A university laboratory needs a ground prototype of a lunar prospecting rover. It will drive over loose soil and rubble in a disused mine tunnel, stop, drill, and bring the cuttings back for analysis. Students build about two a year in a teaching workshop with a saw, a lathe, a mill and a welding set, and send other work out.

The tunnel is dusty and damp, with a floor of stones and hollows. The rover must turn on the spot and drive sideways, because the galleries are narrow. It works without a tether, carries its own lights and camera, and goes into the shaft cage on four slings, hanging level. Visitors see it too, so it should look like a foil-wrapped spacecraft. One press of an emergency stop must cut the drives and hold the rover on a slope. Nothing that could falsify an analysis may rub off into the sample.

Other instruments of the laboratory bolt down with M5 screws on a 50 mm grid.

| Target | Value |
|---|---|
| Length, width, height, wheels straight | at most 1,600 × 1,100 × 1,800 mm |
| Mass | at most 130 kg |
| Speed on level ground | at least 0.4 m/s |
| Slope in loose soil | 15° |
| Uneven ground, all wheels touching | two diagonal wheels 300 mm above the others |
| Clearance under body and stowed drill | at least 280 mm |
| Hole depth, also in a 50 mm hollow | at least 450 mm |
| Drill | 500 N thrust, 15 N m |
| Sample | all cuttings of one hole |
| Supply | 48 V, 1,100 W |
| Driving time on level ground | at least 2 hours |
| Bought parts and outside work | about €45,000 a rover |

## Design

**What the tunnel asks**

1. **Load cases.** I size at the 130 kg limit, a weight of 1,275 N. On 15° of loose soil, with a rolling resistance of 0.15, the wheels must push 1,275 × (0.26 + 0.15) ≈ 523 N. On two diagonal wheels, each carries 638 N. With a sideways grip of 0.6, such a wheel sees 383 N at the ground.

**Keeping four wheels down around a drill**

2. **Four wheels on two rockers.** Six wheels would climb better, but need at least two more drives, the dearest units on the rover. Four wheels fixed to the body would lift one on twisted ground. The wheelbase is 1,120 mm and the track 820 mm. At 1,060 mm the leg covers would pass the body's corner by an estimated 6 mm at the worst pairing of steering and rocker, and could crush a finger, for which ISO 13854 asks for at least 25 mm. At 1,120 mm, with the rocker at its stop, the corner stands √(85² + 173²) = 193 mm from the steering axis and 30 mm above the cover's shoulder, whose radius is 177 mm; measured square to the cover's slope, about 30 mm remain. Diagonal wheels 300 mm high tilt the rockers by asin(300/1,120) = 15.5°, so the stops stand at ±20°.

3. **A bar couples the rockers.** A gear differential on a cross shaft would pass straight through the drill's opening. Instead, levers of 105 mm pull links to a 20 mm plate bar behind it, and the body keeps the mean angle of both rockers. The bar is laser-cut; the gears would have to be bought.

4. **Rockers of 40 × 3 mm square tube in 6061.** At the hub's edge, 638 N × 0.51 m = 325 N m gives 64 MPa on a section modulus of 5,100 mm³; the sideways 383 N adds 38 MPa. Each pivot shaft runs in two 6007 bearings with centres 61 mm apart. It is bored 20 mm, so that the cables cross the joint without a loop outside.

**One drive, eight times**

5. **Every wheel is driven and steered.** Skid steering saves four drives but cannot go sideways. The steering axis passes through the tyre's middle, so driving forces do not turn the wheel.

6. **A flat module.** A 0.5 N m frameless motor, a 100:1 strain wave unit and a spring brake give 24 N m, with 54 N m at peak.
   - Driving: 4 × 24 / 0.165 = 582 N, against 523 N needed.
   - Steering at a standstill: 0.6 × 638 N × about 40 mm = 15 N m, against 24.
   - Holding: 4 × 50 / 0.165 = 1,210 N, against 330 N on the slope.

   The wheel module ends 103 mm behind the leg's outer face. A planetary motor 155 mm long would reach some 50 mm further in on each side, and narrow the lane for stones between the tracks. Using one module throughout serves the cost aim: one set of drawings, spares and driver boards.

7. **A second steering bearing.** The side force makes 383 N × 0.40 m = 153 N m at the reducer, whose own bearing is good for 124 N m. A 6911 bearing below it shares the moment; whether it takes the missing 29 N m is to be worked out.

8. **Pneumatic tyres, 330 × 110 mm,** on split rims turned in the workshop. At 29 rpm they give 0.5 m/s.

**Reaching half a metre down without losing clearance**

9. **Two drill stages.** A hole of 450 mm in a 50 mm hollow ends 500 mm below level ground. With a single slide and a string of 605 mm, the chuck would end 105 mm above ground, and fixed guides would have to follow it there, through the clearance. With guides that end at the belly, the string grows to some 900 mm and the tower by some 300 mm, with nothing to guide the bit at the ground. So a first stage sets a sole on the soil (400 mm travel), and a second feeds the auger through it (500 mm).

10. **Thrust.** Each stage has a 16 × 5 ball screw and a 2.2 N m gear motor: 2π × 2.2 × 0.9 / 0.005 ≈ 2,500 N, limited in work to 600 N for the first stage and 500 N for the second, and to 1,000 N for pulling out. The feed screw stands 77 mm off the auger's axis. At 1,000 N this loads each of the four ball bushes, 243 mm apart in height, with 1,000 × 77 / 243 / 2 = 158 N, against 882 N.

11. **The soil must not lift the rover.** The sole hangs on a 5 kN load cell. The stage presses until it reads 600 N, which leaves 932 − 600 = 332 N on the wheels of a rover of 95 kg. The bit then takes over up to 500 N, and the feed holds back at a reading of 100 N. Pressed down with only 500 N, the sole would have no such reserve, and the bit would get less than its 500 N.

12. **A clean sample.** Auger and bush are hardened stainless steel 420 without plating. A brush sweeps the flutes into two drawers. One hole gives π/4 × 25.4² × 500 = 253 cm³, or about 355 cm³ loosened; the drawers hold 2 × 100 × 60 × 34 mm = 408 cm³.

**Carrying it all**

13. **A welded frame of 25 × 2 mm tube** under 1.5 mm sheet. A folded shell alone would need local stiffening at pivots and tower. The tower stands on a 5 mm deck that also has the laboratory's M5 grid. Its uprights are slotted 40 mm profile, which takes rails, braces and struts without machining.

14. **Covers.** Gold anodised sheet and creased nylon prints with metallic paint give the foil look. At two a year, moulds would never pay. The outer covers only shed dust; inside, each wheel and steering drive has a cover with an O-ring and one or two cable glands.

**Supply and cables**

15. A 48 V, 20 Ah pack feeds a fuse, an isolator and a contactor. The stop button opens the contactor and removes the brakes' supply, so they close; the computer runs on. Two hybrid cables serve each corner and unplug inside the rocker. Two energy chains behind the drill carry the cables of the moving stages.

**Making**

- Sawn: frame tubes, rockers, columns, profiles, flat bars.
- Laser-cut: deck, plates and panels; bores and threads follow.
- Turned: housings, shafts, flanges, rims, sole.
- Milled: legs and levers in 7075, rocker hubs in 6061.
- Printed in nylon powder: covers, chute, drawers.
- Bought: reducers, motors, brakes, bearings, ball screws, rails, tyres, battery, switchgear, camera, lamps, warning signs.

**Assembly and service**

1. Weld the frame, set the rivet nuts and screw on the floor.
2. Fit pivot housings, stops and side panels.
3. Build the drive modules on legs and steering plates; add the wheels.
4. Bolt two corners to each rocker, plug them in, then close the steering drives.
5. Slide in the rockers; fit levers, links and bar.
6. Fit battery, electronics and end panels.
7. Build tower and drill on the deck, lower it on to the frame, and add the foot from below.
8. Add hood, lamps and mast, and stick on the warning signs.

A wheel comes off still inflated, after its hub cap and six screws. Each drawer comes out after one thumb screw.

**Check against the brief**

- Length: met, 1,450 mm. Width: met, about 952 mm over the crank covers. Height: met, 1,605 mm.
- Mass: 95 kg is the design figure. The parts may come to about 109 kg before cables; to be weighed against 130 kg.
- Speed: met, 0.5 m/s.
- Slope: met for torque at the assumed rolling resistance of 0.15; that and grip in soil to be tested.
- Uneven ground: met, 1,120 × sin 20° = 383 mm.
- Clearance: met, 320 mm under the sole. The leg covers beside the wheels come down to about 104 mm, so stones must pass between the tracks.
- Depth: met, 500 mm below a sole that reaches 80 mm below level ground. If a 50 mm hollow is too narrow for the guard plate, which lies 22 mm above the sole's face, 472 mm remain.
- Torque: not shown at the bit. The motor is rated at just 15 N m, 22 N m at peak; the friction of bearings, bush and brush, and the motor's heat, are to be worked out. Thrust: met by calculation, 600 − 100 = 500 N for the bit. Whether the reserve of 100 N, 2% of the load cell's range, lets the feed hold back in time is to be tested.
- Sample: the drawers' full volume is enough; even filling and recovery to be tested.
- Clean sample: to be tested. Auger and bush are unplated, but the bit and the spring pins are other steels, and the brush, chute and drawers are nylon. The laboratory has yet to say which of these its analyses can bear; the others must be replaced.
- Supply: 1,100 / 48 = 23 A, under the 30 A fuse; the pack's continuous rating is to be confirmed.
- Driving time: 960 Wh allows 480 W for two hours; to be tested.
- No tether: battery, two floodlights, camera and radio are on board; the radio's reach underground is to be tested.
- Turning on the spot and sideways: ±90° at each wheel allows both; the gap at the body's corner, about 30 mm by calculation, is to be tested.
- Emergency stop: met by calculation, 1,210 N of holding force against 330 N.
- Slings: two lug eyes, and two eye bolts rated at 140 kg each in a straight pull; centre of mass, sling angles and the deck under the bolts to be worked out, then slanting slings and level hanging to be tested.
- Instrument grid: met, fifteen M5 threads at 50 mm; the bar between the lifting lugs leaves 83 mm of height over the rear row.
- Dust and damp: open. The corner drives have sealed covers, but the power board and the drill's driver boards are bare behind unsealed ones; they need a coating or sealed boxes, then a test.
- Cost: not costed; quotes have to be added up before release. The common drive module, the bar differential and the laser-cut plates serve it.

A risk that remains: the gap of about 30 mm between leg covers and body spares a finger, but a hand would need 100 mm and can still be crushed there. A sign at each of the body's four corners warns hands off while the drives are live. That isn't enough: the corners need a pressure-sensitive edge that trips the emergency stop, which isn't in the model yet.

A load that stays open: at the mass limit, each rocker puts up to 638 N × 0.56 m = 357 N m on its stop. If one side touches first, the bar adds the other side's moment, 2 × 357 = 714 N m in all, and the stops need a proof load to that figure. It puts about 9.8 kN near the free end of a 59 mm post on one M10 screw; first, post, screw and the bar's axle have to be worked out for it, and strengthened if they fall short.

design.py (build123d, millimetres) builds the pieces and their assembly, and ends with product, the parts list, where each made piece names the folder of its shop programs. Its other words: bodies: what moves as one, the first standing still; joins: how the copies of a body hold; joints: a tree, each at 0 in the pose drawn; stops: copies that meet at the end of a range; loops: pins that close a linkage; couples: gears, screws, belts and cables; rolls: how it runs on the floor; cables: drawn only; order: each copy with the way it comes from, and how far; show: about six seconds of the product at work; along: threaded on before the wire is fixed; digs: goes into the ground; yearly: how many are made in a year; spec: the ratings, loads, sizes and flows of such a product; drives: what moves each axis; tools: tool points with their payload. Part 1 of 6:

FILE: design.py
"""Lunar prospecting rover: four steered wheels on two coupled rockers, with a two-stage soil drill."""

import math

from build123d import *

# x runs across the rover to its left side, y to the rear; the origin lies on the ground under the rocker pivots.

PITCH = {3: 0.5, 4: 0.7, 5: 0.8, 6: 1, 8: 1.25, 10: 1.5, 16: 2}  # ISO metric coarse
CLEAR = {3: 3.4, 4: 4.5, 5: 5.5, 6: 6.6, 8: 9, 10: 11}  # ISO 273 medium
PLATE, SKIN, BRACKET = 12, 1.5, 3  # structural plate, body panels, small brackets
LEAD_IN, FIT = 0.5, 0.04  # chamfer on seats and spigots; play of a spigot
WRAP_WALL = 2
PILOT, BOSS = 2.7, 9  # hole and boss for an ST3.5 screw in nylon

# Chassis
TRACK, WHEELBASE, TYRE_R, TYRE_W, PIVOT_Z = 820, 1120, 165, 110, 445
ROCKER_SWING, STEER_SWING = 20, 90

# Strain wave unit, size 17, hollow: z = 0 is the seat of its flange, the output looks up
GEAR_RATIO = 100
GEAR_OD, GEAR_FLANGE, GEAR_PCD, GEAR_SCREWS = 84, 7, 74, 12
GEAR_BODY, GEAR_DEPTH, GEAR_OUT_Z, GEAR_IN_Z = 64, 28.5, 20, -35.5
GEAR_BORE, GEAR_SHAFT, GEAR_OUT_D, GEAR_OUT_PCD, GEAR_SEAL_D = 19, 24, 54, 40, 29
GEAR_IN_D, GEAR_IN_PCD, GEAR_IN_SCREWS = 32, 25.5, 6

# Frameless motor 60 x 10, spring brake and driver board behind the strain wave unit
STATOR_D, STATOR_BORE, STACK, END_WINDING, STATOR_RIM, STATOR_Z = 60, 43, 10, 4.5, 1.8, -38.5
ROTOR_BORE, AIR_GAP, SLOTS, POLES = 33, 0.6, 18, 20
HOUSING_D, HOUSING_END, HOUSING_THREAD, HOUSING_WAIST_D, HOUSING_WAIST = 82, -56, 7.5, 70, (-36, -23)
HUB_COLLAR_D, HUB_COLLAR_Z, HUB_SEAT_END, HUB_NECK_D, HUB_END = 37, -32.5, -51.5, 10, -85
BRAKE_PLATE, BRAKE_D, BRAKE_L, BRAKE_PCD, BRAKE_BORE = 4, 46, 25, 40, 6
BRAKE_Z = HOUSING_END - BRAKE_PLATE
BRAKE_KEY, BRAKE_KEYSEAT = (2, 2, 8), 1.2  # DIN 6885 A
BRAKE_KEY_Z = BRAKE_Z - 4.5
HALL_WINDOW, HALL_WIRE_R, HALL_WIRE_Z = (-2, 18, 8), 27, -66  # over the Hall terminals: start and sweep in degrees, width; their lead runs round the brake
BRAKE_SCALLOP_R, BRAKE_SCALLOP_AT = 34, 62  # they lighten the plate between its screws
STANDOFF, STANDOFF_PCD, STANDOFF_STUD = 30, 70, 10
BOARD_D, BOARD_T, BOARD_HOLE, BOARD_NOTCH_R, BOARD_NOTCH_ANGLE = 80, 1.6, 3.2, 4, 13
BOARD_Z = BRAKE_Z - STANDOFF
DRIVER_SOCKETS = {"supply": (33, -30), "motor": (30, 180), "hall": (32, 148), "encoder": (32, -148), "brake": (33, -85), "home": (33, 60)}  # under the board: radius, angle
PLUG_H, SIGNAL_PLUG_H = {"supply": 17.5, "motor": 16.5}, 8  # mated: Micro-Fit 3.0 and JST VH; JST PH

# Sealed cover over brake and driver board, with a pod for its cable glands
COVER_BORE, COVER_MOUTH, COVER_END, COVER_CHAMFER = 82.3, -38, -103, 4
COVER_SCREW_Z, COVER_SEAT_R, COVER_THREAD = -42, 44, 6
O_RING, O_RING_Z, O_RING_GROOVE = (79, 2), -50, (79.2, 3)  # bore and cord; the groove's root and width
POD_R, POD_D, POD_Z, POD_ANGLES = 52, 22, -64, {12: 0, 8: -22}  # M12 for the hybrid cable, M8 for the home switch's lead
GLANDS, GLAND_THREAD, GLAND_NUT = {12: (1.5, 14, 19, 15, 6.5), 8: (1.25, 11, 15, 11, 4)}, 6, 2.8  # pitch, flats, height, the nut's flats, bore

# Output flange, shared by wheels and steering
FLANGE_D, FLANGE_PCD, FLANGE_SCREWS, FLANGE_PILOT, FLANGE_BORE = 76, 64, 6, 52, 47
FLANGE_FLOOR, FLANGE_FACE, FLANGE_SPIGOT = 28, 58, 7  # heights above the seat of the strain wave unit; the spigot's above the face

# Steering bearing 6911 on the flange's neck, in a carrier whose skirt is the steering's end stop
STEER_BEARING, STEER_BEARING_Z, STEER_SHOULDER_D, STEER_SHOULDER = (55, 80, 13), 31, 60, 2
CARRIER_D, CARRIER_FLATS, CARRIER_FLANGE, CARRIER_PCD, CARRIER_PILOT = 90, 91, 6, 99, 11
CARRIER_END, SKIRT_END = STEER_BEARING_Z + STEER_BEARING[2] + 1, FLANGE_FACE - 1.5
STEER_STOP, STEER_PIN_R = 95, 43

# Wheel: a split rim for a 6 inch tube tyre
RIM_BEAD, RIM_HALF, RIM_LIP_D, RIM_LIP, RIM_WALL, RIM_WEB = 152, 40, 172, 4, 3, 4
VALVE_Z, VALVE_HOLE, VALVE_CHAMFER, TREAD_BLOCKS = 14, 10, 1, 32
RIM_PCD, RIM_SCREWS = 124, 6  # they hold the halves together when the wheel is off
HUB_CAP_D, HUB_CAP_BODY, HUB_CAP_OUT, HUB_CAP_DISC = 64, 50, 56, 6
LEG_X = FLANGE_FACE + RIM_WEB  # from the tyre's middle to the leg

# Rocker
ARM, ARM_WALL, ARM_SHORT = 40, 3, 62  # square tube; it ends this far from the steering axis
ARM_L = WHEELBASE - 2 * ARM_SHORT
ARM_SCREWS = [(along, side) for along in (82, 122) for side in (-9, 9)]  # from the steering axis
ARM_OUTLET, ARM_OUTLET_Z = 465, 4  # where the wheel's cable leaves
GROMMET_HOLE, PLUG_HOLE = 10, 18  # a plug hole passes a USB or M12 plug, and is then lined by a split grommet
CONNECTOR, CONNECTOR_FLATS, CONNECTOR_Y, CONNECTOR_LANES = (16, 85), 15, 250, (-8.5, 8.5)  # M12; a corner's steering and wheel cable unplug here, in the rocker
NUT_PLATE = (58, 32, 8)
STEER_Z = PIVOT_Z - ARM / 2 - PLATE
STEER_PLATE_R, STEER_TAIL = 56, 135
STEER_WRAP_ANGLES, STEER_WRAP_SEAT, STEER_WRAP_THREAD = (60, -60, 120, -120), 68, 10  # screws in the plate's edge
CLIP_REACH, CLIP_BAND, CLIP_W = 10.5, 1.2, 10  # P-clip for the wheel's cable
STEER_HOME_R, CRANK_CAM_R = 54, 59  # the home switch looks at the edge of the crank's half disc when the wheel points straight ahead

# Crank and leg
CRANK_Z = STEER_Z - FLANGE_FACE - PLATE
CRANK_R, LEG_T, LEG_R, LEG_TOP_W, LEG_STRAIGHT = 42, 25, 50, 80, 110
LEG_H = CRANK_Z - TYRE_R
LEG_SCREWS, LEG_THREAD = [(7, -29), (7, 29), (18, -11), (18, 11)], 15  # from the leg's outer face, across
LEG_DOWELS, LEG_DOWEL, LEG_DOWEL_L = [(18, -30), (18, 30)], 6, 16
LEG_POCKET, LEG_POCKET_AT, LEG_POCKET_R, LEG_FLOOR = (100, 66), 102, 10, 5
LEG_RECESS_D = HOUSING_D + 4
LEG_WRAP_SCREWS, LEG_WRAP_SEAT, LEG_SIDE_THREAD = (35, 95), 57, 7  # above the axle; seat of the screw's head
LEG_CABLE_X, LEG_DRAIN_X, LEG_DRAIN_D = -95, -120, 8

# Rocker hub and pivot, on 6007 bearings
SADDLE_BACK, SADDLE_COVER, SADDLE_SLOT = 14, 6, ARM + 0.3
SADDLE_H = SADDLE_BACK + ARM - 0.5  # the rocker stands proud, so that the plate clamps it
DOWEL, DOWEL_L, DOWEL_AT, PIN_FIT = 8, 20, (32, 0), 0.03  # a pin's hole is reamed so much under or over
SADDLE = [(-50, -24), (-34, -44), (34, -44), (50, -24), (50, 24), (34, 44), (-34, 44), (-50, 24)]
SADDLE_SCREWS = [(a, b) for a in (-22, 22) for b in (-31, 31)]
SADDLE_X = TRACK / 2 - ARM / 2 - SADDLE_BACK
PIVOT_BEARING = (35, 62, 14)
PIVOT_IN, PIVOT_OUT, PIVOT_D, PIVOT_FLANGE_D, PIVOT_FLANGE, PIVOT_PCD = 285, 360, 72, 104, 8, 90
SHAFT_SPIGOT, SHAFT_BORE, SHAFT_FLANGE_D, SHAFT_FLANGE, SHAFT_SHOULDER = 25, 20, 90, 10, 42
SHAFT_MOUTH = 1  # chamfer at both ends of the bore, for the cables
SHAFT_THREAD, SHAFT_PITCH, SHAFT_NUT, PIVOT_RING = 30, 1.5, 9, 5
SPACER_L, SPACER_BORE, SPACER_RIB_D, SPACER_RIB = PIVOT_OUT - PIVOT_IN - 2 * PIVOT_BEARING[2], PIVOT_BEARING[0] + 0.1, 55, 5
LEVER_T, LEVER_R, LEVER_HUB_R, LEVER_W, LEVER_BORE, LEVER_THREAD = 40, 105, 29, 30, 35, 16
LEVER_X = PIVOT_IN - PIVOT_RING - LEVER_T
SHAFT_END = LEVER_X - SHAFT_NUT - 3
LEVER_KEY, LEVER_KEYSEAT, LEVER_KEYWAY = (10, 8, 32), 5, 20.8  # DIN 6885 A
LEVER_KEY_X = LEVER_X + LEVER_T / 2
STOP_R, STOP_POST_D, STOP_D, STOP_L, STOP_BORE, STOP_RUBBER_L = 80, 30, 36, 59, 30.1, 22
STOP_ANGLE = math.radians(ROCKER_SWING) + math.asin((LEVER_W + STOP_D) / 2 / STOP_R)
STOPS = [(side * STOP_R * math.sin(STOP_ANGLE), STOP_R * math.cos(STOP_ANGLE)) for side in (-1, 1)]

# Links and struts, with M10 rod ends
EYE_BALL, EYE_SPACER, EYE_REACH = 14, 3, 30  # ball's width; its spacer; from its centre to the ferrule
EYE_OFF = EYE_SPACER + EYE_BALL / 2
LINK_D, LINK_WALL, FERRULE_COLLAR, FERRULE_SPIGOT = 20, 2, 12, 18
LINK_X, LINK_Z, BAR_Y = LEVER_X - EYE_OFF, PIVOT_Z + LEVER_R, 195
LINK_TUBE_L = BAR_Y - 2 * (EYE_REACH + FERRULE_COLLAR)
BAR_T, BAR_HUB_R, BAR_END_R, BAR_BORE, AXLE_D, AXLE_JOURNAL, AXLE_THREAD = 20, 20, 11, 18, 24, 16, 21
BAR_CHAMFER = 1  # clears the bend under the flange of a wrapped bush, ISO 3547
BAR_Z = LINK_Z - EYE_OFF - BAR_T

# Frame of square tube
TUBE, TUBE_WALL, CRUSH_BUSH_D, WELD_CHAMFER = 25, 2, 14, 1.5
RIVET_NUTS = {4: (6, 10, 4.5), 5: (7, 12, 5.5)}  # hole, length and threaded length of the flush rivet nuts that take the panels' screws
BODY_X, BODY_FRONT, BODY_REAR, FRAME_LOW, FRAME_TOP = 325, -385, 425, 407, 617
FRAME_X = BODY_X - SKIN
BODY_L, BODY_MID = BODY_REAR - BODY_FRONT, (BODY_FRONT + BODY_REAR) / 2
CROSS_L, POST_L = 2 * (FRAME_X - TUBE), FRAME_TOP - FRAME_LOW - 2 * TUBE
RAIL_Z = (FRAME_LOW + TUBE / 2, FRAME_TOP - TUBE / 2)
CROSS_Y = (BODY_FRONT + TUBE / 2, -75, BAR_Y, BODY_REAR - TUBE / 2)
CROSS_FACE_HOLES, CROSS_SIDE_HOLES = (-235, -75, 75, 235), (-260, 260)
TOP_RAIL_HOLES, LOW_RAIL_INSET, VENT = (-360, -270, -160, 0, 160, 270, 360), 50, 3
PIVOT_PLATE_W, PIVOT_PLATE_TOP_W, PIVOT_PLATE_LOW = 130, 150, 55
FRONT_RAIL_L, REAR_RAIL_L = -BODY_FRONT - PIVOT_PLATE_W / 2, BODY_REAR - PIVOT_PLATE_W / 2
FRONT_RAIL_Y, REAR_RAIL_Y = BODY_FRONT + FRONT_RAIL_L / 2, BODY_REAR - REAR_RAIL_L / 2
SIDE_SCREWS = [(BODY_MID + y, RAIL_Z[1]) for y in TOP_RAIL_HOLES] + [
    (y + end * (length / 2 - LOW_RAIL_INSET), RAIL_Z[0]) for y, length in ((FRONT_RAIL_Y, FRONT_RAIL_L), (REAR_RAIL_Y, REAR_RAIL_L)) for end in (-1, 1)]
END_SCREWS = [(x, z) for z in RAIL_Z for x in CROSS_SIDE_HOLES]

# Panels
FLOOR_T, DECK_T = 1.5, 5
BELLY, DECK_Z = FRAME_LOW - FLOOR_T, FRAME_TOP + DECK_T
FLOOR_SCREWS = [(x, y) for y in CROSS_Y for x in CROSS_FACE_HOLES]
DECK_SCREWS = [(x, y) for y in CROSS_Y[1:] for x in CROSS_FACE_HOLES]
BAY_X, BAY_FRONT, BAY_REAR, BAY_R, LINER_WALL = 138, -30, 142, 4, 1.5  # the drill's way through the body
BAY_NOTCH = (36, 78, 160)  # x from and to, rear edge: for the auger's energy chain
DECK_GRID = [(x, y) for x in range(-100, 101, 50) for y in range(280, 381, 50)]  # M5 for other payloads
ANTENNA_AT, ANTENNA_L, ANTENNA_D, ANTENNA_TIP_D = (280, -10), 160, 13, 8
SMA_THREAD, SMA_PITCH, SMA_FLATS, SMA_NUT, SMA_L, SMA_BACK = 6.35, 0.7, 8, 2, 12, 12  # SMA bulkhead socket, 1/4-36 UNS
WING_X, WING_LOW, WING_TOP, WING_REAR = 385, 432, 662, -277
WING_STEP, FINGER_GAP = 632, 28  # where the rocker sweeps past, the wing stands back by a finger's gap
SIGN_R, SIGN_T, SIGN_Z, SIGNS = 30, 0.5, 530, [(BODY_X, 375), ((TRACK - ARM) / 2 - FINGER_GAP, -330)]  # on side panel and wing, by the body's corners
NOSE_X, NOSE_LOW_X, NOSE_LOW, NOSE_LOW_Y, NOSE_Y, NOSE_WALL = 225, 208, 420, -425, -395, 2.5
NOSE_SCREWS = [(x, z) for x in (-170, 170) for z in (450, 540)]
HOOD_Z, HOOD_FRONT, HOOD_CORNER, HOOD_REAR, HOOD_LIP = 705, -356, -275, -110, 30
HOOD_SCREWS = [(y, z) for y, z in SIDE_SCREWS if HOOD_CORNER < y < HOOD_REAR and z == RAIL_Z[1]]
SWITCHES, SWITCH_HOLE = {"stop": (240, 530), "isolator": (-240, 530), "socket": (-240, 470)}, 22.3  # on the rear panel

# Battery and electronics: length, width, height, place, and screws from below
BATTERY, BATTERY_AT, BATTERY_SCREWS = (360, 145, 110), (0, 318), [(x, y) for x in (-150, 150) for y in (-55, 55)]
BATTERY_POLES, BATTERY_POLE_Z = (-30, 0, 30), 80
TRAY, TRAY_T, TRAY_AT, MOUNT_H, MOUNT_THREAD = (500, 240), 2, (0, -225), 15, 7
TRAY_MOUNTS = [(x, y) for x in (-235, 235) for y in (-105, 105)]
TRAY_Z = FRAME_LOW + MOUNT_H + TRAY_T
COMPUTER, COMPUTER_AT = (130, 110, 50), (-170, -30)
CONVERTER, CONVERTERS_AT = (74, 74, 32), [(-45, -65), (45, -65)]
CONTACTOR, CONTACTOR_AT = (60, 46, 58), (160, 60)
RESISTOR, RESISTOR_AT = (98, 48, 26), (170, -60)
FUSE, FUSE_AT = (70, 26, 24), (-248, 305.5)  # on the floor, at the battery's plus pole
UNIT_INSET = 8  # two M4 threads under each unit, this far from its ends
POWER_BOARD, POWER_BOARD_AT, POWER_STANDOFF = (170, 100), (0, 50), 10
POWER_HOLES = [(x, y) for x in (-80, 0, 80) for y in (-45, 45)]
CORNER_SOCKETS, DRILL_SOCKETS = [(14 + 19 * k, 33) for k in range(4)], [(33 + 19 * k, -6) for k in range(3)]  # the corners' on both sides
POWER_SOCKETS = {"battery": (38, -34), "contactor": (63, -30), "coil": (16, -35), "lamps": (0, -30), "stop": (-18, -35), "computer": (-38, -35), "bus": (-60, -35),
                 "resistor": (-77, 12), "thermal": (-28.5, -35)}

# Lamps and sensor mast
LAMP, LAMP_AT, LAMP_TILT, LAMP_BRACKET_W, LAMP_FOOT_HOLES = (116, 106, 34), (252, -256, 772), 15, 30, (-35, 35)
LAMP_CABLE_Y = -215
MAST_D, MAST_WALL, MAST_Y, MAST_TOP = 28, 2, -142, 1025
MAST_FOOT, MAST_FOOT_W = [(-28, 0), (140, 0), (140, 80), (95, 80), (30, 48), (-28, 48)], 58
MAST_FOOT_SCREWS = [(x, y) for x in (30, 128) for y in (-20, 20)]
MAST_SEAT, IMU, IMU_AT = 8, (44, 36, 22), 78
MAST_PLATE, MAST_PLATE_AT = (230, 140), (55, -185)  # doubles the hood under the mast
SENSOR_Z, SENSOR_W, SENSOR_TILT = 1052, 216, 15
SENSOR_SIDE = [(-44, -20), (-26, -38), (30, -38), (44, -20), (44, 20), (26, 36), (-30, 36), (-44, 18)]
CAMERA, CAMERA_Y, CAMERA_Z, CAMERA_SCREWS = (124, 26, 29), -40, -4, (-47, 47)

# Tower of 40 x 40 profile, slot 8
PROFILE, SLOT, SLOT_LIP, SLOT_WIDE, SLOT_DEEP, PROFILE_CORE = 40, 8, 4.5, 20, 12.2, 6.8
UPRIGHT_X, UPRIGHT_Y, CAP_Z, UPRIGHT_THREAD = 165, 50, 1440, 22
UPRIGHT_L, UPRIGHT_OUT, UPRIGHT_FRONT, UPRIGHT_REAR = CAP_Z - DECK_Z, UPRIGHT_X + PROFILE / 2, UPRIGHT_Y - PROFILE / 2, UPRIGHT_Y + PROFILE / 2
BRACE_Z, BRACE_SLOPE, BRACE_L = 980, 46, 470
BRACE_WAY = (math.cos(math.radians(BRACE_SLOPE)), -math.sin(math.radians(BRACE_SLOPE)))
BRACE_SCREWS = [(UPRIGHT_REAR + s * BRACE_WAY[0], BRACE_Z + s * BRACE_WAY[1]) for s in (36, 66, BRACE_L - 62, BRACE_L - 32)]
GUSSET_SCREWS = [(UPRIGHT_Y, 945), (UPRIGHT_Y, 985)]
GUSSET = [(36, 925), (125, 915), (135, 935), (70, 1000), (36, 1000)]
SHOE_Y, SHOE_W, SHOE_H, SHOE_FOOT, SHOE_HOLES, SHOE_HOLE_OUT = 372, 70, 80, 36, (-20, 15), 24
STRUT_BLOCK, STRUT_BLOCK_SCREWS = (40, 76), (-28, 28)
STRUT_TOP, STRUT_LOW = (UPRIGHT_OUT + PLATE + EYE_OFF, UPRIGHT_Y, 1400), (308, CROSS_Y[1], 645)
STRUT_FOOT, STRUT_FOOT_SCREWS = (56, 35, 20), (-22, 22)
STRUT_FOOT_X = STRUT_LOW[0] - EYE_OFF - STRUT_FOOT[2] / 2
STRUT_L, SHANK_L, SHANK_D, SHANK_STUD, SHANK_THREAD = math.dist(STRUT_TOP, STRUT_LOW), 143, 14, 18, 21
STRUT_TUBE_L = STRUT_L - SHANK_L - 2 * (EYE_REACH + FERRULE_COLLAR)
LUG_X, LUG_Y, LUG_H, LUG_R, LUG_BASE, LUG_T, LUG_SCREWS, LUG_THREAD = 252, 372, 90, 22, 100, 20, (-34, 14), 13
LIFT_BAR_D, LIFT_BAR_THREAD = 14, 17  # the bar ties the lugs together
LUG_EYE, LUG_EYE_D, LIFTING_EYES = (-24, 38), 16, [(235, -40), (-235, -40)]  # four slings go to the lugs' eyes and to two eye bolts ahead of the centre of mass
DRIVER_BOX_AT, DRIVER_BOX_SCREWS, DRIVER_BOX_CABLE, DECK_CABLE_HOLE = (242, 126), (-50, 50), (33, -22), 24
GRIP, GRIP_X, GRIP_DROP = (40, 80, 5), -49, 5.5  # rubber strip in the driver box's wall; the cables leave this far under their plugs
LEADS, LEAD_PITCH, GRIP_SQUEEZE = {"sensor": 3, "power": 7, "feedback": 6}, 11, 0.5  # diameters of the cables of each of the drill's boards
CAP = [(-187, 28), (187, 28), (187, 72), (75, 142), (-75, 142), (-187, 72)]
DOME_SCREWS, CAP_CABLE_HOLE, CAP_CABLE_D = [(-125, 85), (125, 85)], (80, 116), 22
HANGER_SCREWS, HANGER_H, HANGER_COMB = [(138, 94), (116, 104)], 62, 12  # holds the cables that go up to the cap
RISERS = {"sensor": (135, 114), "power": (135, 123), "feedback": (135, 132)}
COMB, COMB_Y = (14, 46), 117
BAND_Z, BAND_H, BAND_BOSS, BAND_WASHER = 860, 8, 16, (6.4, 12, 1.6)  # cable band round the left upright

# Two energy chains stand in a trough behind the drill: the auger's goes to the carriage, the feed's to the stage
CHAIN, CHAIN_INSIDE, CHAIN_FLOOR, CHAIN_R, CHAIN_Y = (27, 16), 20, 1.8, 48, 146  # width and height; y of the moving run's middle
CHAIN_END, CHAIN_SCREWS = (-7, 18), [(-5, 0), (5, 0)]  # an end bracket, about its screws
CHAINS = {"auger": (57, 800, 1250, 620), "feed": (26, 1170, 1369, 360)}  # x, heights of the fixed and the moving end, length
CHAIN_FRONT, CHAIN_BACK = CHAIN_Y - CHAIN[1] / 2, CHAIN_Y + 2 * CHAIN_R + CHAIN[1] / 2
TROUGH_X, TROUGH_DEEP, TROUGH_SCREW_Y, TIE_X, TIE_END = (9.5, 73.5), 24, 237, (45, 68), 131
TIE_SCREWS = [(51, 136), (62, 136)]
CHAIN_ARM_X, CHAIN_ARM_T, CHAIN_ARM_SCREWS = (46.5, 62, 76), 4, [(69, 50), (69, 72)]

# Deployment stage, on miniature rails of size 15
DEPLOY, FEED, SCREW_LEAD = 400, 500, 5
RETRACT = 100  # with the stage down, the carriage rises this far above its stowed place, and draws the bit up to the brush
RAIL_L, RAIL_MID, RAIL_W, RAIL_H, RAIL_PITCH, RAIL_TOP = 780, 1020, 15, 10, 40, 16
RAIL_SCREWS = [k * RAIL_PITCH for k in (-9, -6, -3, 0, 3, 6, 8)]
SLOT_BAR = (12, 6)
BLOCK_Z, BLOCK_HOLES = (1060, 1380), [(a, b) for a in (-12.5, 12.5) for b in (-10, 10)]
SIDE_BAR_W, SIDE_BAR_T, SIDE_BAR_TOP, STAGE_PLATE_T = 36, 10, 1402, 6
SIDE_BAR_LOW, SIDE_BAR_Y = DECK_Z + DEPLOY, UPRIGHT_FRONT - RAIL_TOP - SIDE_BAR_T
STAGE_PLATE, STAGE_SCREWS = [(110, 1352), (150, 1340), (183, 1340), (183, 1428), (140, 1428), (110, 1392)], (120, 135)
CROSSHEAD_Z, CROSSHEAD_THREAD, FLANGE_THREAD = 1363, 12, 10
CROSSHEAD = [(112, SIDE_BAR_Y), (143, SIDE_BAR_Y), (143, 26), (124, 45), (124, 126), (114, 136), (92, 136), (80, 126), (64, 126), (56, CHAIN_FRONT)]  # one half, outside
CROSSHEAD_RECESS = [(60, 132), (45, 132), (41, CHAIN_FRONT)]  # on the left, the auger's chain passes here
CROSSHEAD_INSIDE = [(60, 82), (76, 66), (76, 42)]
ROD_D, ROD_BORE, ROD_X, ROD_Y, COLLAR_D, COLLAR_H, COLLAR_SCREW = 20, 14, 100, 60, 40, 15, 14.5
RODS = [(-ROD_X, ROD_Y), (ROD_X, ROD_Y)]
ROD_SUPPORT_D, ROD_SUPPORT_H, ROD_SUPPORT_FLANGE, ROD_SUPPORT_HOLES, ROD_SUPPORT_SCREW_Z = 34, 20, 8, (-24, 24), 14  # they clamp the rods against the drilling torque
COLUMN_D, COLUMN_WALL, COLUMN_X, COLUMN_Y = 40, 2, 104, 116  # two columns tie the foot to the crosshead, and slide in guides on the deck
COLUMNS = [(-COLUMN_X, COLUMN_Y), (COLUMN_X, COLUMN_Y)]
COLUMN_PLUG_COLLAR, COLUMN_PLUG_L = 3, 16
COLUMN_WAY, COLUMN_WAY_D = (12, 0), 6  # the load cell's lead goes up inside the right column
GUIDE_BORE, GUIDE_R, GUIDE_T, GUIDE_TAIL, GUIDE_SCREWS = 40.4, 25, 15, 48, [(-16, 38), (16, 38)]
SCREW_X, SCREW_Y, SCREW_D, DEPLOY_SCREW_L, FEED_SCREW_L = 36, 108, 16, 500, 685
NUT_D, NUT_SCREWS = 28, [(a * 13.435, b * 13.435) for a in (-1, 1) for b in (-1, 1)]  # DIN 69051, 16 x 5
SUPPORT_FLANGE, SUPPORT_L, SUPPORT_PCD, SUPPORT_D = 10, 27, 44, 36  # FK12; its spigot goes through the plate and centres the lantern
LANTERN_D, LANTERN_H, LANTERN_BORE, LANTERN_TOP, LANTERN_WINDOW = 54, 52, SUPPORT_D, 5, 7
COUPLING_Z, COUPLING_SCREW, COUPLING_SCREWS_Z = 15, 8, (6, 22)
STAGE_MOTOR_PILOT, STAGE_MOTOR_PCD, STAGE_MOTOR_L, STAGE_MOTOR_HOLE = 22, 29, 97, 52
STAGE_OUTLET, OUTLET_PITCH, CAP_SLOT = (22, 37, 52, 66), 9, (30, 42)  # the motor's terminal box: width, reach, from, to; the cap's slot for it: width, reach
HOME_CAP = (ROD_X, ROD_Y + ROD_SUPPORT_HOLES[1])  # the stage's switch in the cap looks at a screw's head
HOME_FEED, HOME_FLAG = (-67.5, 62), 200  # the carriage's switch, also in the cap, stops either axis when the head has risen to its stowed height
STOP_ROD, STOP_ROD_AT, STOP_ROD_BOSS, STOP_ROD_GAP = (10, 240), (-69, 45), 30, 0.5  # on the carriage; it meets the cap before the flag can meet its switch
HOME_L, HOME_TAIL, HOME_PITCH, HOME_GAP = 66, 5, 1, 1.5  # proximity switches M8 x 1

# Feed carriage, spindle and auger
DRILL_Y, UPPER_YOKE_Z, LOWER_YOKE_Z = 40, 1203, 975
BUSH_D, BUSH_L, BUSH_SEAT, YOKE_END_R = 32, 42, 32.03, 23
HEAD_W, HEAD_FRONT, HEAD_REAR = 112, -18, 80
BUMPER, BUMPER_W, BUMPER_SCREW = [(-22, 0), (34, 0), (34, -89), (23, -89), (23, -62), (-22, -36)], 42, 27
SPINDLE_BEARING = (20, 42, 12)  # 6004
QUILL_D, QUILL_BORE, QUILL_PCD, QUILL_L = 62, 38, 52, UPPER_YOKE_Z - LOWER_YOKE_Z - PLATE
QUILL_WAIST_D, QUILL_WAIST = 46, (125, 196)  # inside the skirt
QUILL_Z, YOKE_BORE, QUILL_DOWEL, QUILL_DOWEL_L, QUILL_SCREW_SEAT = LOWER_YOKE_Z + PLATE, 37, 4, 12, (8, 4.5)  # the upper screws' heads are sunk under the motor
AUGER_MOTOR_D, AUGER_MOTOR_PILOT, AUGER_MOTOR_FLANGE, AUGER_MOTOR_PCD = 52, 32, (60, 60, 6), 68
AUGER_OUTLET, HEAD_NOTCH = (20, 46, 96, 112), ((48, 70), (24, 28, 13))  # the motor's terminal box; place and size of the cables' way out of the head wrap
HEAD_VENT, HEAD_VENTS = (36, 4), [(-16, z) for z in (14, 24, 34)] + [(0, z) for z in (102, 112, 122)]  # in the back of the head wrap
SPINDLE_D, SPINDLE_NOSE, SPINDLE_TAIL_D, SPINDLE_TAIL, SPINDLE_KEY, SPINDLE_KEYSEAT = 24, 20, 12, 31, (4, 4, 20), 2.5
SPINDLE_SHANK_D, SPINDLE_COLLAR = 16, 10
CHUCK_Z, CHUCK_D, CHUCK_TIP_D, CHUCK_NECK_D, CHUCK_SOCKET, CHUCK_BOLT_Z, CHUCK_BOLT_SEAT = 925, 48, 36, 26, 28, 13, 13
CHUCK_L = QUILL_Z - CHUCK_Z
DRILL_ROD_D, DRILL_ROD_FLUTED, AUGER_TOP = 14, 120, 800  # the rod's thin flight reaches the brush at the end of the feed
AUGER_D, AUGER_CORE, AUGER_L, AUGER_SECTIONS, AUGER_PITCH, AUGER_FLUTE, AUGER_FLUTE_START = 25, 15, 115, 4, 23, 20, 1
AUGER_SPIGOT_D, AUGER_SPIGOT, AUGER_PIN, AUGER_PIN_Z, BIT_D, BIT_L = 10, 20, (4, 16), 11, 25.4, 20  # spring pins drive the string both ways
SOLE_Z = AUGER_TOP - AUGER_SECTIONS * AUGER_L - BIT_L
FOOT_Z = LOWER_YOKE_Z + BUMPER[2][1] - FEED - PLATE
# The sole and the guard under the cups hang on a load cell, through which the auger passes
CELL_D, CELL_H, CELL_BORE, CELL_PILOT, CELL_SPIGOT, CELL_PCD, CELL_THREAD, CELL_PLUG = 62, 27, 31, 34, 3, 50, 10, (10, 12, 15)  # plug: diameter, length, height
GUARD, GUARD_T, FOOT_R, HEAD_SEAT = (114, 196), 5, 36, (10, 5.5)  # seats for M5 heads
CELL_Z = FOOT_Z - CELL_H
GUARD_Z = CELL_Z - GUARD_T
SOLE_D, SOLE_BORE, LINER_BORE, LINER_PLAY, LINER_COLLAR, LINER_L = 70, 30, 26, 0.15, (34, 3), 82  # a hardened bush lines the auger's way
CHUTE_W, CHUTE_H, CHUTE_TOP, CHUTE_RIDGE, CHUTE_OUTLET, DUCT_W = 44, 37, 32, 30, (35, 58), 32
CHUTE_SCREWS, BRUSH_D, BRUSH_H = [(-28, 0), (28, 0)], 40, 5
CUP, CUP_NEAR, CUP_WALL, CUP_PLAY, CUP_LIP, CUP_SCREW_Z = (104, 64, 36), 32, 2, 0.3, 3, 6  # two drawers of 0.2 l, from this far off the auger
ROD_LOW = FOOT_Z - ROD_SUPPORT_H

# Wraps: rings (z, x from, x to, y from, y to, fullness), and the depth of their folds
FOLDS = (0.9, 0.1, 0.6, 0, 1, 0.35, 0.75, 0.05, 0.5, 0.95, 0.2, 0.7, 0, 0.45, 0.85, 0.15, 0.55)
STEER_WRAP = [(-50, -66, 68, -61, 61, 2), (-26, -67, 70, -61, 61, 2), (0, -67, 72, -61, 61, 2), (26, -63, 82, -59, 59, 2), (52, -58, 80, -58, 58, 2),
              (78, -58, 76, -58, 58, 2), (100, -55, 70, -55, 55, 2), (112, -42, 50, -42, 42, 2)]
CRANK_WRAP = [(-WRAP_WALL, -74, 62, -63, 63, 2.2), (10, -76, 64, -65, 65, 2.2), (24, -74, 63, -64, 64, 2.2), (38, -70, 62, -63, 63, 2.2), (48, -66, 62, -63, 63, 2.2)]
# The wheelbase keeps the leg wrap's shoulder a finger's gap off the body's corner at any angle of steering and rocker.
LEG_WRAP = [(104, -162, -40, -36, 36, 5), (118, -171, -30, -52, 52, 7), (160, -171, -30, -55, 55, 7), (200, -171, -30, -55, 55, 7), (232, -170, -30, -55, 55, 7),
            (262, -149, -30, -55, 55, 6), (300, -135, -30, -54, 54, 5), (330, -123, -30, -52, 52, 5), (356, -112, -30, -50, 50, 6), (376, -106, -30, -44, 44, 5)]
HUB_WRAP = [(-20, -58, 58, -54, 54, 2.6), (6, -61, 61, -57, 57, 2.6), (32, -60, 60, -56, 56, 2.6), (61, -58, 58, -54, 54, 2.7), (69, -44, 44, -44, 44, 3)]
DRIVER_BOX = [(-10, -45, 51, -58, 58, 4), (26, -45, 51, -58, 58, 4), (60, -45, 50, -57, 57, 4), (96, -45, 48, -54, 54, 4), (114, -43, 44, -48, 48, 4), (126, -30, 30, -34, 34, 3)]
DOME = [(-24, -197, 197, 20, 150, 3), (0, -197, 197, 20, 150, 3), (22, -192, 192, 24, 148, 3), (42, -172, 172, 34, 146, 2.6), (54, -98, 98, 44, 154, 2.4),
        (88, -84, 84, 52, 154, 2.4), (122, -78, 80, 60, 150, 2.6), (146, -68, 72, 72, 142, 3), (153, -48, 60, 84, 132, 3)]
HEAD_WRAP = [(-12, -55, 55, -17, 76, 6), (16, -55, 55, -17, 76, 6), (46, -55, 55, -17, 76, 6), (76, -54, 54, -16, 76, 6), (106, -53, 53, -15, 76, 5),
             (132, -48, 48, -8, 76, 4), (158, -32, 32, 10, 74, 2.4), (176, -17, 17, 30, 70, 2), (192, -6, 6, 50, 62, 2)]
HEAD_SKIRT = [(-98, -50, 50, -12, 75, 5), (-88, -55, 55, -17, 76, 6), (-58, -55, 55, -17, 76, 6), (-26, -55, 55, -17, 76, 6), (12, -55, 55, -17, 76, 6)]
UPRIGHT_WRAP, UPRIGHT_WRAP_Z = [(z, -24, 24, -24, 24, 7) for z in range(-170, 171, 34)], 1185


UP, DOWN = (Align.CENTER, Align.CENTER, Align.MIN), (Align.CENTER, Align.CENTER, Align.MAX)


def place(origin, z=(0, 0, 1), x=None):
    return Plane(origin, x_dir=x, z_dir=z).location


def ring(diameter, count, start=0, centre=(0, 0)):
    """Points on a bolt circle."""
    turns = [math.radians(start + 360 * k / count) for k in range(count)]
    return [(centre[0] + diameter / 2 * math.cos(a), centre[1] + diameter / 2 * math.sin(a)) for a in turns]


def mirrored(points):
    """The other half of a symmetric outline, in the order that closes it."""
    return [(-x, y) for x, y in reversed(points)]


def outline(points, plane=Plane.XY, corner=0):
    """A sketch of a polygon, with its corners rounded."""
    area = sum(a[0] * b[1] - a[1] * b[0] for a, b in zip(points, [*points[1:], points[0]]))
    with BuildSketch(plane) as sketch:
        Polygon(*(points if area > 0 else points[::-1]), align=None)
        if corner:
            fillet(sketch.vertices(), corner)
    return sketch.sketch


def belt(a, ra, b, rb):
    """The four points at which the common tangents touch two circles."""
    way, lean = math.atan2(b[1] - a[1], b[0] - a[0]), math.acos((ra - rb) / math.dist(a, b))
    return [(c[0] + r * math.cos(way + s * lean), c[1] + r * math.sin(way + s * lean)) for c, r, s in ((a, ra, -1), (b, rb, -1), (b, rb, 1), (a, ra, 1))]


def on(points, z, way=1):
    """Places on a level face; way = -1 if the face looks down."""
    return [place((x, y, z), (0, 0, way)) for x, y in points]


def radial(radius, angles, z):
    """Places round the z axis that look outward."""
    return [Rot(0, 0, angle) * place((radius, 0, z), (1, 0, 0), (0, 0, 1)) for angle in angles]


def holes(places, diameter, depth):
    with Locations(*places):
        Cylinder(diameter / 2, depth, align=DOWN, mode=Mode.SUBTRACT)


def tapped(places, size, depth):
    """Blind threads, with the core hole three pitches deeper."""
    holes(places, size, depth)
    holes(places, size - PITCH[size], depth + 3 * PITCH[size])


def reamed(places, diameter, depth):
    """Blind holes for what goes in to depth, with the drilled hole a little deeper."""
    holes(places, diameter, depth + 1.5)
    holes(places, round(diameter) - 0.25, depth + 2.5 + 0.3 * diameter)


def seats(points, diameter, thickness):
    """Bores through a plate, with a lead-in at the top."""
    with Locations(*on(points, thickness)):
        CounterSinkHole(diameter / 2, diameter / 2 + LEAD_IN, thickness + 1, 90)


def relief(diameter, outside, start, width):
    """A turned groove, such as the undercut at the end of a thread."""
    with Locations((0, 0, start)):
        add(make_sleeve(diameter, outside + 0.2, width), mode=Mode.SUBTRACT)


def keyseat(where, key, depth):
    with Locations(where * Pos(0, 0, -depth)):
        add(make_key(key[0], depth, key[2]), mode=Mode.SUBTRACT)


def flange(start, end, thickness, shape, drilled=(), size=0):
    """A flange bent up by 90 degrees, at a radius of one thickness, from the edge start-end of a base that lies to its left.
    shape and drilled are (along the edge, height above the base's underside)."""
    start, along = Vector(*start), (Vector(*end) - Vector(*start)).normalized()
    out = along.cross(Vector(0, 0, 1))
    with BuildPart() as bent:
        with BuildSketch(Plane(start + Vector(0, 0, 2 * thickness), x_dir=out, z_dir=-along)):
            Circle(2 * thickness)
            Circle(thickness, mode=Mode.SUBTRACT)
            Rectangle(2 * thickness, 2 * thickness, align=(Align.MIN, Align.MAX), mode=Mode.INTERSECT)
        length = (Vector(*end) - start).length
        extrude(amount=-length)
        with BuildSketch(Plane(start + out * thickness, x_dir=along, z_dir=out)):
            add(outline([(0, 2 * thickness), (length, 2 * thickness), *shape]))
            if drilled:
                with Locations(*drilled):
                    Circle(size / 2, mode=Mode.SUBTRACT)
        extrude(amount=thickness)
    return bent.part


def folded(rings, count, fold, wall=0):
    """A closed body of flat facets through the rings, creased like wrapped film; with wall, the room inside it."""
    points = []
    for j, (z, x0, x1, y0, y1, full) in enumerate(rings):
        a, b = (x1 - x0) / 2, (y1 - y0) / 2
        for k in range(count):
            turn, crease = 2 * math.pi * (k + j % 2 / 2) / count, FOLDS[(k * 5 + j * 3) % len(FOLDS)]
            c, s = math.cos(turn), math.sin(turn)
            r, out = (abs(c) ** full + abs(s) ** full) ** (-1 / full), min(fold, a / 6) * crease
            lift = fold * (FOLDS[(k * 3 + j * 7) % len(FOLDS)] - 0.5) * (0 < j < len(rings) - 1)
            points.append(Vector(x0 + a + (a * r + out) * c, y0 + b + (b * r + out) * s, z + lift))
    facets = [list(range(count))[::-1], list(range(len(points) - count, len(points)))]
    for j in range(len(rings) - 1):
        for k in range(count):
            p, q = j * count + k, j * count + (k + 1) % count
            facets += [[p, q, q + count], [p, q + count, p + count]] if j % 2 else [[p, q, p + count], [q, q + count, p + count]]
    if wall:
        normals = [Vector() for _ in points]
        for facet in facets[2:]:
            normal = (points[facet[1]] - points[facet[0]]).cross(points[facet[2]] - points[facet[0]]).normalized()
            for i in facet:
                normals[i] += normal
        ends = {i: way for facet, way in zip(facets, (1, -1)) for i in facet}
        points = [p - Vector(n.X, n.Y, 0).normalized() * wall + Vector(0, 0, ends[i] * wall) if i in ends else p - n.normalized() * wall
                  for i, (p, n) in enumerate(zip(points, normals))]
    return Solid(Shell([Face(Wire.make_polygon([points[i] for i in facet])) for facet in facets]))


def wrap(rings, count, fold):
    return folded(rings, count, fold) - folded(rings, count, fold, WRAP_WALL)


# ---------------------------------------------------------------- standard parts and bought units

def make_screw(size, length, button=False):
    """ISO 4762, or ISO 7380."""
    head, high, key = ({4: (7.6, 2.2, 2.5), 5: (9.5, 2.75, 3), 6: (10.5, 3.3, 4)} if button else
                       {3: (5.5, 3, 2.5), 4: (7, 4, 3), 5: (8.5, 5, 4), 6: (10, 6, 5), 8: (13, 8, 6), 10: (16, 10, 8)})[size]
    crown = [(head / 2, 0.15 * high), (0.42 * head, 0.6 * high), (0.65 * key, high)] if button else [(head / 2, 0.9 * high), (0.45 * head, high)]
    with BuildPart() as screw:
        revolve(outline([(0, -length), (0.4 * size, -length), (size / 2, 0.1 * size - length), (size / 2, 0), (head / 2, 0), *crown, (0, high)], Plane.XZ), Axis.Z)
        with BuildSketch(Plane.XY.offset(high)):
            RegularPolygon(key / 2, 6, major_radius=False)
        extrude(amount=-0.55 * high, mode=Mode.SUBTRACT)
    return screw.part


def make_tapping_screw(length):
    with BuildPart() as screw:
        revolve(outline([(0, -length), (1.75, 2 - length), (1.75, 0), (3.5, 0), (3.5, 1.4), (2, 2.6), (0, 2.6)], Plane.XZ), Axis.Z)
        with Locations((0, 0, 2.6)):
            Box(3.4, 0.8, 1.4, align=DOWN, mode=Mode.SUBTRACT)
            Box(0.8, 3.4, 1.4, align=DOWN, mode=Mode.SUBTRACT)
    return screw.part


def make_nut(size, flats, high):
    with BuildPart() as nut:
        with BuildSketch():
            RegularPolygon(flats / 2, 6, major_radius=False)
            Circle(size / 2, mode=Mode.SUBTRACT)
        extrude(amount=high)
    return nut.part


def make_lock_nut(size):
    """ISO 10511."""
    flats, high, overall = {4: (7, 3.2, 5), 5: (8, 4.7, 6.2), 6: (10, 5.2, 7)}[size]
    with BuildPart() as nut:
        add(make_nut(size, flats, high))
        Cylinder(0.45 * flats, overall, align=UP)
        Hole(size / 2)
    return nut.part


def make_set_screw():
    with BuildPart() as screw:
        Cylinder(2, 5, align=DOWN)
        with BuildSketch():
            RegularPolygon(1, 6, major_radius=False)
        extrude(amount=-2, mode=Mode.SUBTRACT)
    return screw.part


def make_sleeve(bore, outside, high):
    with BuildPart() as sleeve:
        Cylinder(outside / 2, high, align=UP)
        if bore:
            Hole(bore / 2)
    return sleeve.part


def make_inner_ring(bore, outside, wide):
    return make_sleeve(bore, bore + 0.32 * (outside - bore), wide)


def make_outer_ring(bore, outside, wide):
    """With its balls and seals."""
    race, inner = outside / 2 - 0.16 * (outside - bore), bore / 2 + 0.16 * (outside - bore) + 0.1
    with BuildPart() as outer:
        revolve(outline([(inner, 0.3), (race, 0.3), (race, 0), (outside / 2, 0), (outside / 2, wide), (race, wide), (race, wide - 0.3), (inner, wide - 0.3)], Plane.XZ), Axis.Z)
    return outer.part


def make_key(wide, high, length):
    with BuildPart() as key:
        with BuildSketch():
            SlotOverall(length, wide)
        extrude(amount=high)
    return key.part


def make_spring_pin():
    """ISO 8752, as it sits in its hole."""
    with BuildPart() as pin:
        Cylinder(AUGER_PIN[0] / 2, AUGER_PIN[1], align=DOWN)
        chamfer(pin.edges().filter_by(GeomType.CIRCLE), 0.75, 0.4)
        Hole(AUGER_PIN[0] / 2 - 0.8)
        Box(0.48, *AUGER_PIN, align=(Align.CENTER, Align.MAX, Align.MAX), mode=Mode.SUBTRACT)
    return pin.part


def make_thumb_screw():
    """DIN 653, M4 x 10."""
    with BuildPart() as screw:
        Cylinder(8, 3.5, align=UP)
        chamfer(screw.edges().filter_by(GeomType.CIRCLE), 0.4)
        Cylinder(2, 10, align=DOWN)
    return screw.part


def make_insert():
    with BuildPart() as insert:
        Cylinder(2.5, 8, align=DOWN)
        Hole(2)
    return insert.part


def make_eye_bolt():
    """DIN 580, M8."""
    with BuildPart() as bolt:
        revolve(outline([(0, -13), (3.25, -13), (4, -12.25), (4, 0), (10, 0), (10, 2.7), (2.2, 6), (0, 6)], Plane.XZ), Axis.Z)
        with Locations((0, 0, 18.1)):
            Torus(14, 4, rotation=(90, 0, 0))
    return bolt.part


def make_o_ring():
    with BuildPart() as seal:
        Torus(sum(O_RING) / 2, O_RING[1] / 2)
    return seal.part


def make_gland(size):
    """Body, seal and dome nut in one"""
    _, flats, high, _, bore = GLANDS[size]
    with BuildPart() as gland:
        revolve(outline([(0, -GLAND_THREAD), (size / 2, -GLAND_THREAD), (size / 2, 0), (0.48 * flats, 0), (0.48 * flats, 0.75 * high), (bore / 2 + 1.5, high), (0, high)], Plane.XZ), Axis.Z)
        with BuildSketch(Plane.XY, Plane.XY.offset(0.4 * high)):
            RegularPolygon(flats / 2, 6, major_radius=False, rotation=30)
        extrude(amount=0.25 * high)
        Hole(bore / 2)
    return gland.part


def make_gland_nut(size):
    return make_nut(size, GLANDS[size][3], GLAND_NUT)


CLIP_CABLE = place((-CLIP_REACH, 0, CLIP_BAND + 2.5), (0, 1, 0), (1, 0, 0))


def make_cable_clip():
    """The screw stands on the origin."""
    with BuildPart() as clip:
        with Locations((5, 0, 0)):
            Box(CLIP_REACH + 5, CLIP_W, 2 * CLIP_BAND, align=(Align.MAX, Align.CENTER, Align.MIN))
        Hole(2.2)
        with Locations(CLIP_CABLE):
            Cylinder(2.5 + CLIP_BAND - 0.05, CLIP_W)
            Cylinder(2.5, CLIP_W, mode=Mode.SUBTRACT)
    return clip.part


def make_standoff():
    with BuildPart() as post:
        with BuildSketch():
            RegularPolygon(2.75, 6, major_radius=False)
        extrude(amount=STANDOFF)
        Cylinder(1.5, STANDOFF_STUD, align=DOWN)
        holes(on([(0, 0)], STANDOFF), 3, STANDOFF_STUD)
    return post.part


def make_reducer_housing():
    with BuildPart() as case:
        with Locations((0, 0, -GEAR_DEPTH)):
            Cylinder(GEAR_BODY / 2, GEAR_DEPTH + GEAR_OUT_Z - 1, align=UP)
        chamfer(case.edges().filter_by(GeomType.CIRCLE), 0.8)
        Cylinder(GEAR_OD / 2, GEAR_FLANGE, align=UP)
        holes(on(ring(GEAR_PCD, GEAR_SCREWS), GEAR_FLANGE), 3.5, GEAR_FLANGE)
        holes(on([(0, 0)], GEAR_OUT_Z), GEAR_OUT_D + 0.9, GEAR_OUT_Z - 2)  # the output turns in here, on crossed rollers
        Hole(GEAR_SHAFT / 2 + 0.45)
    return case.part


def make_reducer_output():
    with BuildPart() as disc:
        with Locations((0, 0, GEAR_OUT_Z)):
            Cylinder(GEAR_OUT_D / 2, GEAR_OUT_Z - 2.3, align=DOWN)
        chamfer(disc.edges().filter_by(GeomType.CIRCLE), 0.5)
        holes(on(ring(GEAR_OUT_PCD, GEAR_SCREWS), GEAR_OUT_Z), 3, 4.5)
        holes(on([(0, 0)], GEAR_OUT_Z), GEAR_SEAL_D, 1)
        Hole(GEAR_SHAFT / 2 + 0.45)
    return disc.part


def make_wave_generator():
    with BuildPart() as shaft:
        with Locations((0, 0, GEAR_IN_Z)):
            Cylinder(GEAR_SHAFT / 2, GEAR_OUT_Z + 1 - GEAR_IN_Z, align=UP)
            Cylinder(GEAR_IN_D / 2, -GEAR_DEPTH - 0.4 - GEAR_IN_Z, align=UP)
        holes(on(ring(GEAR_IN_PCD, GEAR_IN_SCREWS), GEAR_IN_Z, -1), 3, 4.5)
        Hole(GEAR_BORE / 2)
    return shaft.part


def make_stator():
    with BuildPart() as stack:
        with BuildSketch():
            Circle(STATOR_D / 2)
            Circle(STATOR_BORE / 2, mode=Mode.SUBTRACT)
            with PolarLocations(STATOR_BORE / 2, SLOTS):
                Rectangle(2.4, 1.2, mode=Mode.SUBTRACT)
        extrude(amount=STACK)
    return stack.part


WINDING_OUT, WINDING_IN = STATOR_D / 2 - STATOR_RIM, STATOR_BORE / 2 + 1.3
LEAD_R, LEAD_L, LEAD_ANGLES = (WINDING_OUT + WINDING_IN) / 2, 5, [180 + (k + 0.5) * 360 / SLOTS for k in (-1, 0, 1)]

def make_windings():
    with BuildPart() as coils:
        with BuildSketch(Plane.XY.offset(-END_WINDING), Plane.XY.offset(STACK)):
            Circle(WINDING_OUT)
            Circle(WINDING_IN, mode=Mode.SUBTRACT)
        extrude(amount=END_WINDING)
        ends = coils.edges().filter_by(GeomType.CIRCLE).group_by(Axis.Z)
        chamfer(ends[0] + ends[-1], 0.3 * END_WINDING)
        with Locations((0, 0, -END_WINDING), (0, 0, STACK + END_WINDING)):
            with PolarLocations(LEAD_R, SLOTS):
                Box(WINDING_OUT - WINDING_IN + 2, 0.9, 1.5 * END_WINDING, mode=Mode.SUBTRACT)
    return coils.part


def make_motor_leads():
    """The three phase leads, and the Hall sensors on their board."""
    top = STACK + END_WINDING
    with BuildPart() as leads:
        with BuildSketch(Plane.XY.offset(top)):
            Circle(LEAD_R + 2)
            Circle(STATOR_BORE / 2 + 0.4, mode=Mode.SUBTRACT)
            Rectangle(STATOR_D, STATOR_D, align=(Align.MAX, Align.CENTER), mode=Mode.SUBTRACT)
        extrude(amount=1.2)
        with Locations(*[Rot(0, 0, k * 240 / POLES) * Pos(STATOR_BORE / 2 + 0.65, 0, STACK + 0.2) for k in (-1, 0, 1)]):
            Box(1, 2.8, END_WINDING + 0.8, align=UP)
        with Locations(*[(LEAD_R, k * 1.4, top) for k in range(-2, 3)]):
            Box(1.2, 1.2, 2.5, align=UP)
        with Locations(*[Rot(0, 0, a) * Pos(LEAD_R, 0, top) for a in LEAD_ANGLES]):
            Cylinder(0.8, LEAD_L, align=UP)
    return leads.part


def make_rotor():
    with BuildPart() as rotor:
        with BuildSketch(Plane.XY.offset(-2)):
            Circle(STATOR_BORE / 2 - AIR_GAP)
            Circle(ROTOR_BORE / 2, mode=Mode.SUBTRACT)
            with PolarLocations(STATOR_BORE / 2 - AIR_GAP, POLES):
                Rectangle(4.8, 0.5, mode=Mode.SUBTRACT)
        extrude(amount=STACK + 4)
    return rotor.part


def make_brake_body():
    """Coil body with its armature plate, on three sleeves."""
    with BuildPart() as body:
        revolve(outline([(5.75, 4.05), (22.5, 4.05), (22.5, 6.6), (BRAKE_D / 2, 6.6), (BRAKE_D / 2, BRAKE_L), (14.4, BRAKE_L), (14.4, BRAKE_L - 0.8), (5.75, BRAKE_L - 0.8)], Plane.XZ), Axis.Z)
        with Locations(*ring(BRAKE_PCD, 3, 90)):
            Cylinder(2.4, 5, align=UP)
        holes(on(ring(BRAKE_PCD, 3, 90), BRAKE_L), 3.2, BRAKE_L)
    return body.part


def make_brake_disc():
    with BuildPart() as disc:
        with Locations((0, 0, 0.02)):
            Cylinder(16.5, 4, align=UP)
            Cylinder(5.25, 8.5, align=UP)
        Hole(BRAKE_BORE / 2)
        Box(BRAKE_KEY[0], BRAKE_BORE / 2 + 1, 9, align=(Align.CENTER, Align.MIN, Align.MIN), mode=Mode.SUBTRACT)
    return disc.part


def tyre_section(inset, bead):
    """Half the width between the beads is bead; the casing lies inset under the tyre's outside."""
    low, side, crown = RIM_BEAD / 2, TYRE_W / 2 - inset * 0.7, TYRE_R - inset
    with BuildSketch(Plane.XZ) as section:
        with BuildLine():
            Polyline((low + 11, -bead), (low, -bead), (low, bead), (low + 11, bead))
            for s in (1, -1):
                ThreePointArc((low + 11, s * bead), (low + 44, s * side), (crown - 13, s * (side - 8)))
            ThreePointArc((crown - 13, side - 8), (crown, 0), (crown - 13, 8 - side))
        make_face()
    return section.sketch


def make_tyre():
    with BuildPart() as tyre:
        revolve(tyre_section(0, RIM_HALF), Axis.Z)
        revolve(tyre_section(9, RIM_HALF - 9), Axis.Z, mode=Mode.SUBTRACT)
        grooves = [Rot(0, 0, 360 * (k + (s > 0) / 2) / TREAD_BLOCKS) * Pos(r, along, s * z) * Rot(0, -s * lean, 0) * Rot(-s * skew, 0, 0)
                   for k in range(TREAD_BLOCKS) for s in (1, -1) for r, along, z, lean, skew in ((TYRE_R - 0.5, 0, 12, 7, 42), (TYRE_R - 7, 17, 38, 25, 18))]
        with Locations(*grooves):  # herringbone tread
            Box(9, 7, 27, mode=Mode.SUBTRACT)
    return tyre.part


def make_inner_tube():
    with BuildPart() as tube:
        revolve(tyre_section(9.4, RIM_HALF - 9.4), Axis.Z)
        with BuildSketch(Plane.XZ):
            add(offset(Plane.XZ.to_local_coords(tyre_section(9.4, RIM_HALF - 9.4)), -1.5, mode=Mode.PRIVATE))
        revolve(axis=Axis.Z, mode=Mode.SUBTRACT)
        with Locations(place((RIM_BEAD / 2 + 1, 0, VALVE_Z), (-1, 0, 0))):
            Cylinder(4, 18, align=UP)
        with Locations((RIM_BEAD / 2 - 13, 0, VALVE_Z)):
            Cylinder(3.5, 24, align=UP)
    return tube.part


def make_rivet_nut(size):
    """Before it is set; its small countersunk head ends flush."""
    hole, length, threaded = RIVET_NUTS[size]
    with BuildPart() as nut:
        revolve(outline([(hole / 2 + LEAD_IN, 0), (hole / 2, -LEAD_IN), (hole / 2, 0.4 - length), (hole / 2 - 0.4, -length), (0, -length), (0, 0)], Plane.XZ), Axis.Z)
        CounterBoreHole(size / 2, size / 2 + 0.3, length - threaded, length)
    return nut.part


def make_rod_plug():
    with BuildPart() as plug:
        Cylinder(ROD_D / 2 - 0.5, 3, align=DOWN)
        Cylinder(ROD_BORE / 2, 11, align=UP)
        holes(on([(0, 0)], 11), ROD_BORE - 2.4, 11)
    return plug.part


def make_grommet(wall, hole=GROMMET_HOLE):
    """Thin-lipped; the panel lies under z = 0."""
    half = [(hole / 2 - 1.5, 1.5), (hole / 2 + 2, 1.5), (hole / 2 + 2, 0), (hole / 2, 0)]
    with BuildPart() as grommet:
        revolve(outline(half + [(r, -wall - z) for r, z in half[::-1]], Plane.XZ), Axis.Z)
    return grommet.part


def make_split_grommet(wall):
    """It is opened and laid round its cable once the plug is through the hole."""
    with BuildPart() as grommet:
        add(make_grommet(wall, PLUG_HOLE))
        Box(PLUG_HOLE, 0.3, 4 * wall, align=(Align.MIN, Align.CENTER, Align.CENTER), mode=Mode.SUBTRACT)
    return grommet.part


def make_connector():
    """Plug and socket, screwed together. They lie in the rocker on a flat of the nut, and come out with the cable."""
    d, length = CONNECTOR
    half = [(3.5, 0), (d / 2 - 1, 12), (d / 2 - 1, length / 2 - 10), (d / 2, length / 2 - 10)]
    with BuildPart() as connector:
        revolve(outline([(0, 0), *half, *[(r, length - z) for r, z in half[::-1]], (0, length)], Plane.XZ), Axis.Z)
        Box(d, CONNECTOR_FLATS, 2 * length, mode=Mode.INTERSECT)
    return connector.part


def make_antenna_socket():
    """Its flange bears on z = 0 from below."""
    with BuildPart() as socket:
        with BuildSketch():
            RegularPolygon(SMA_FLATS / 2 + 0.75, 6, major_radius=False)
        extrude(amount=-SMA_NUT)
        Cylinder(SMA_THREAD / 2, SMA_L, align=UP)
        Cylinder(2.2, SMA_BACK, align=DOWN)
    return socket.part


ANTENNA_THREAD = SMA_L - DECK_T - SMA_NUT


def make_antenna():
    r, tip = ANTENNA_D / 2, ANTENNA_TIP_D / 2
    with BuildPart() as antenna:
        revolve(outline([(0, 0), (r - 1, 0), (r, 1), (r, 45), (tip, ANTENNA_L - 2), (tip - 2, ANTENNA_L), (0, ANTENNA_L)], Plane.XZ), Axis.Z)
        holes(on([(0, 0)], 0, -1), SMA_THREAD, ANTENNA_THREAD)
    return antenna.part


def make_chain_end():
    """It lies on z = 0, and the links go on along y."""
    (wide, high), (start, end) = CHAIN, CHAIN_END
    with BuildPart() as bracket:
        with Locations((0, (start + end) / 2)):
            Box(wide, end - start, high, align=UP)
        with Locations((0, (start + end) / 2, CHAIN_FLOOR)):
            Box(CHAIN_INSIDE, end - start, high, align=UP, mode=Mode.SUBTRACT)
        holes(on(CHAIN_SCREWS, CHAIN_FLOOR), CLEAR[4], CHAIN_FLOOR)
    return bracket.part


CELL_SCREWS = ring(CELL_PCD, 4, 45)


def make_load_cell():
    """A plain ring with a spigot on top, a pilot recess below and a plug at its side."""
    r, pilot = CELL_D / 2, (CELL_PILOT - FIT) / 2
    with BuildPart() as cell:
        revolve(outline([(CELL_PILOT / 2, 0), (r, 0), (r, CELL_H), (pilot, CELL_H), (pilot, CELL_H + CELL_SPIGOT), (CELL_BORE / 2, CELL_H + CELL_SPIGOT), (CELL_BORE / 2, CELL_SPIGOT),
                         (CELL_PILOT / 2, CELL_SPIGOT)], Plane.XZ), Axis.Z)
        with Locations(place((-r - CELL_PLUG[1], 0, CELL_PLUG[2]), (-1, 0, 0))):
            Cylinder(CELL_PLUG[0] / 2, CELL_PLUG[1] + 1, align=DOWN)
        holes(on(CELL_SCREWS, CELL_H) + on(CELL_SCREWS, 0, -1), 5, CELL_THREAD + 1)
    return cell.part


def make_shaft_nut():
    with BuildPart() as nut:
        add(make_sleeve(SHAFT_THREAD, 45, SHAFT_NUT))
        with PolarLocations(22.5, 4):
            Box(4, 5, SHAFT_NUT, align=UP, mode=Mode.SUBTRACT)
    return nut.part
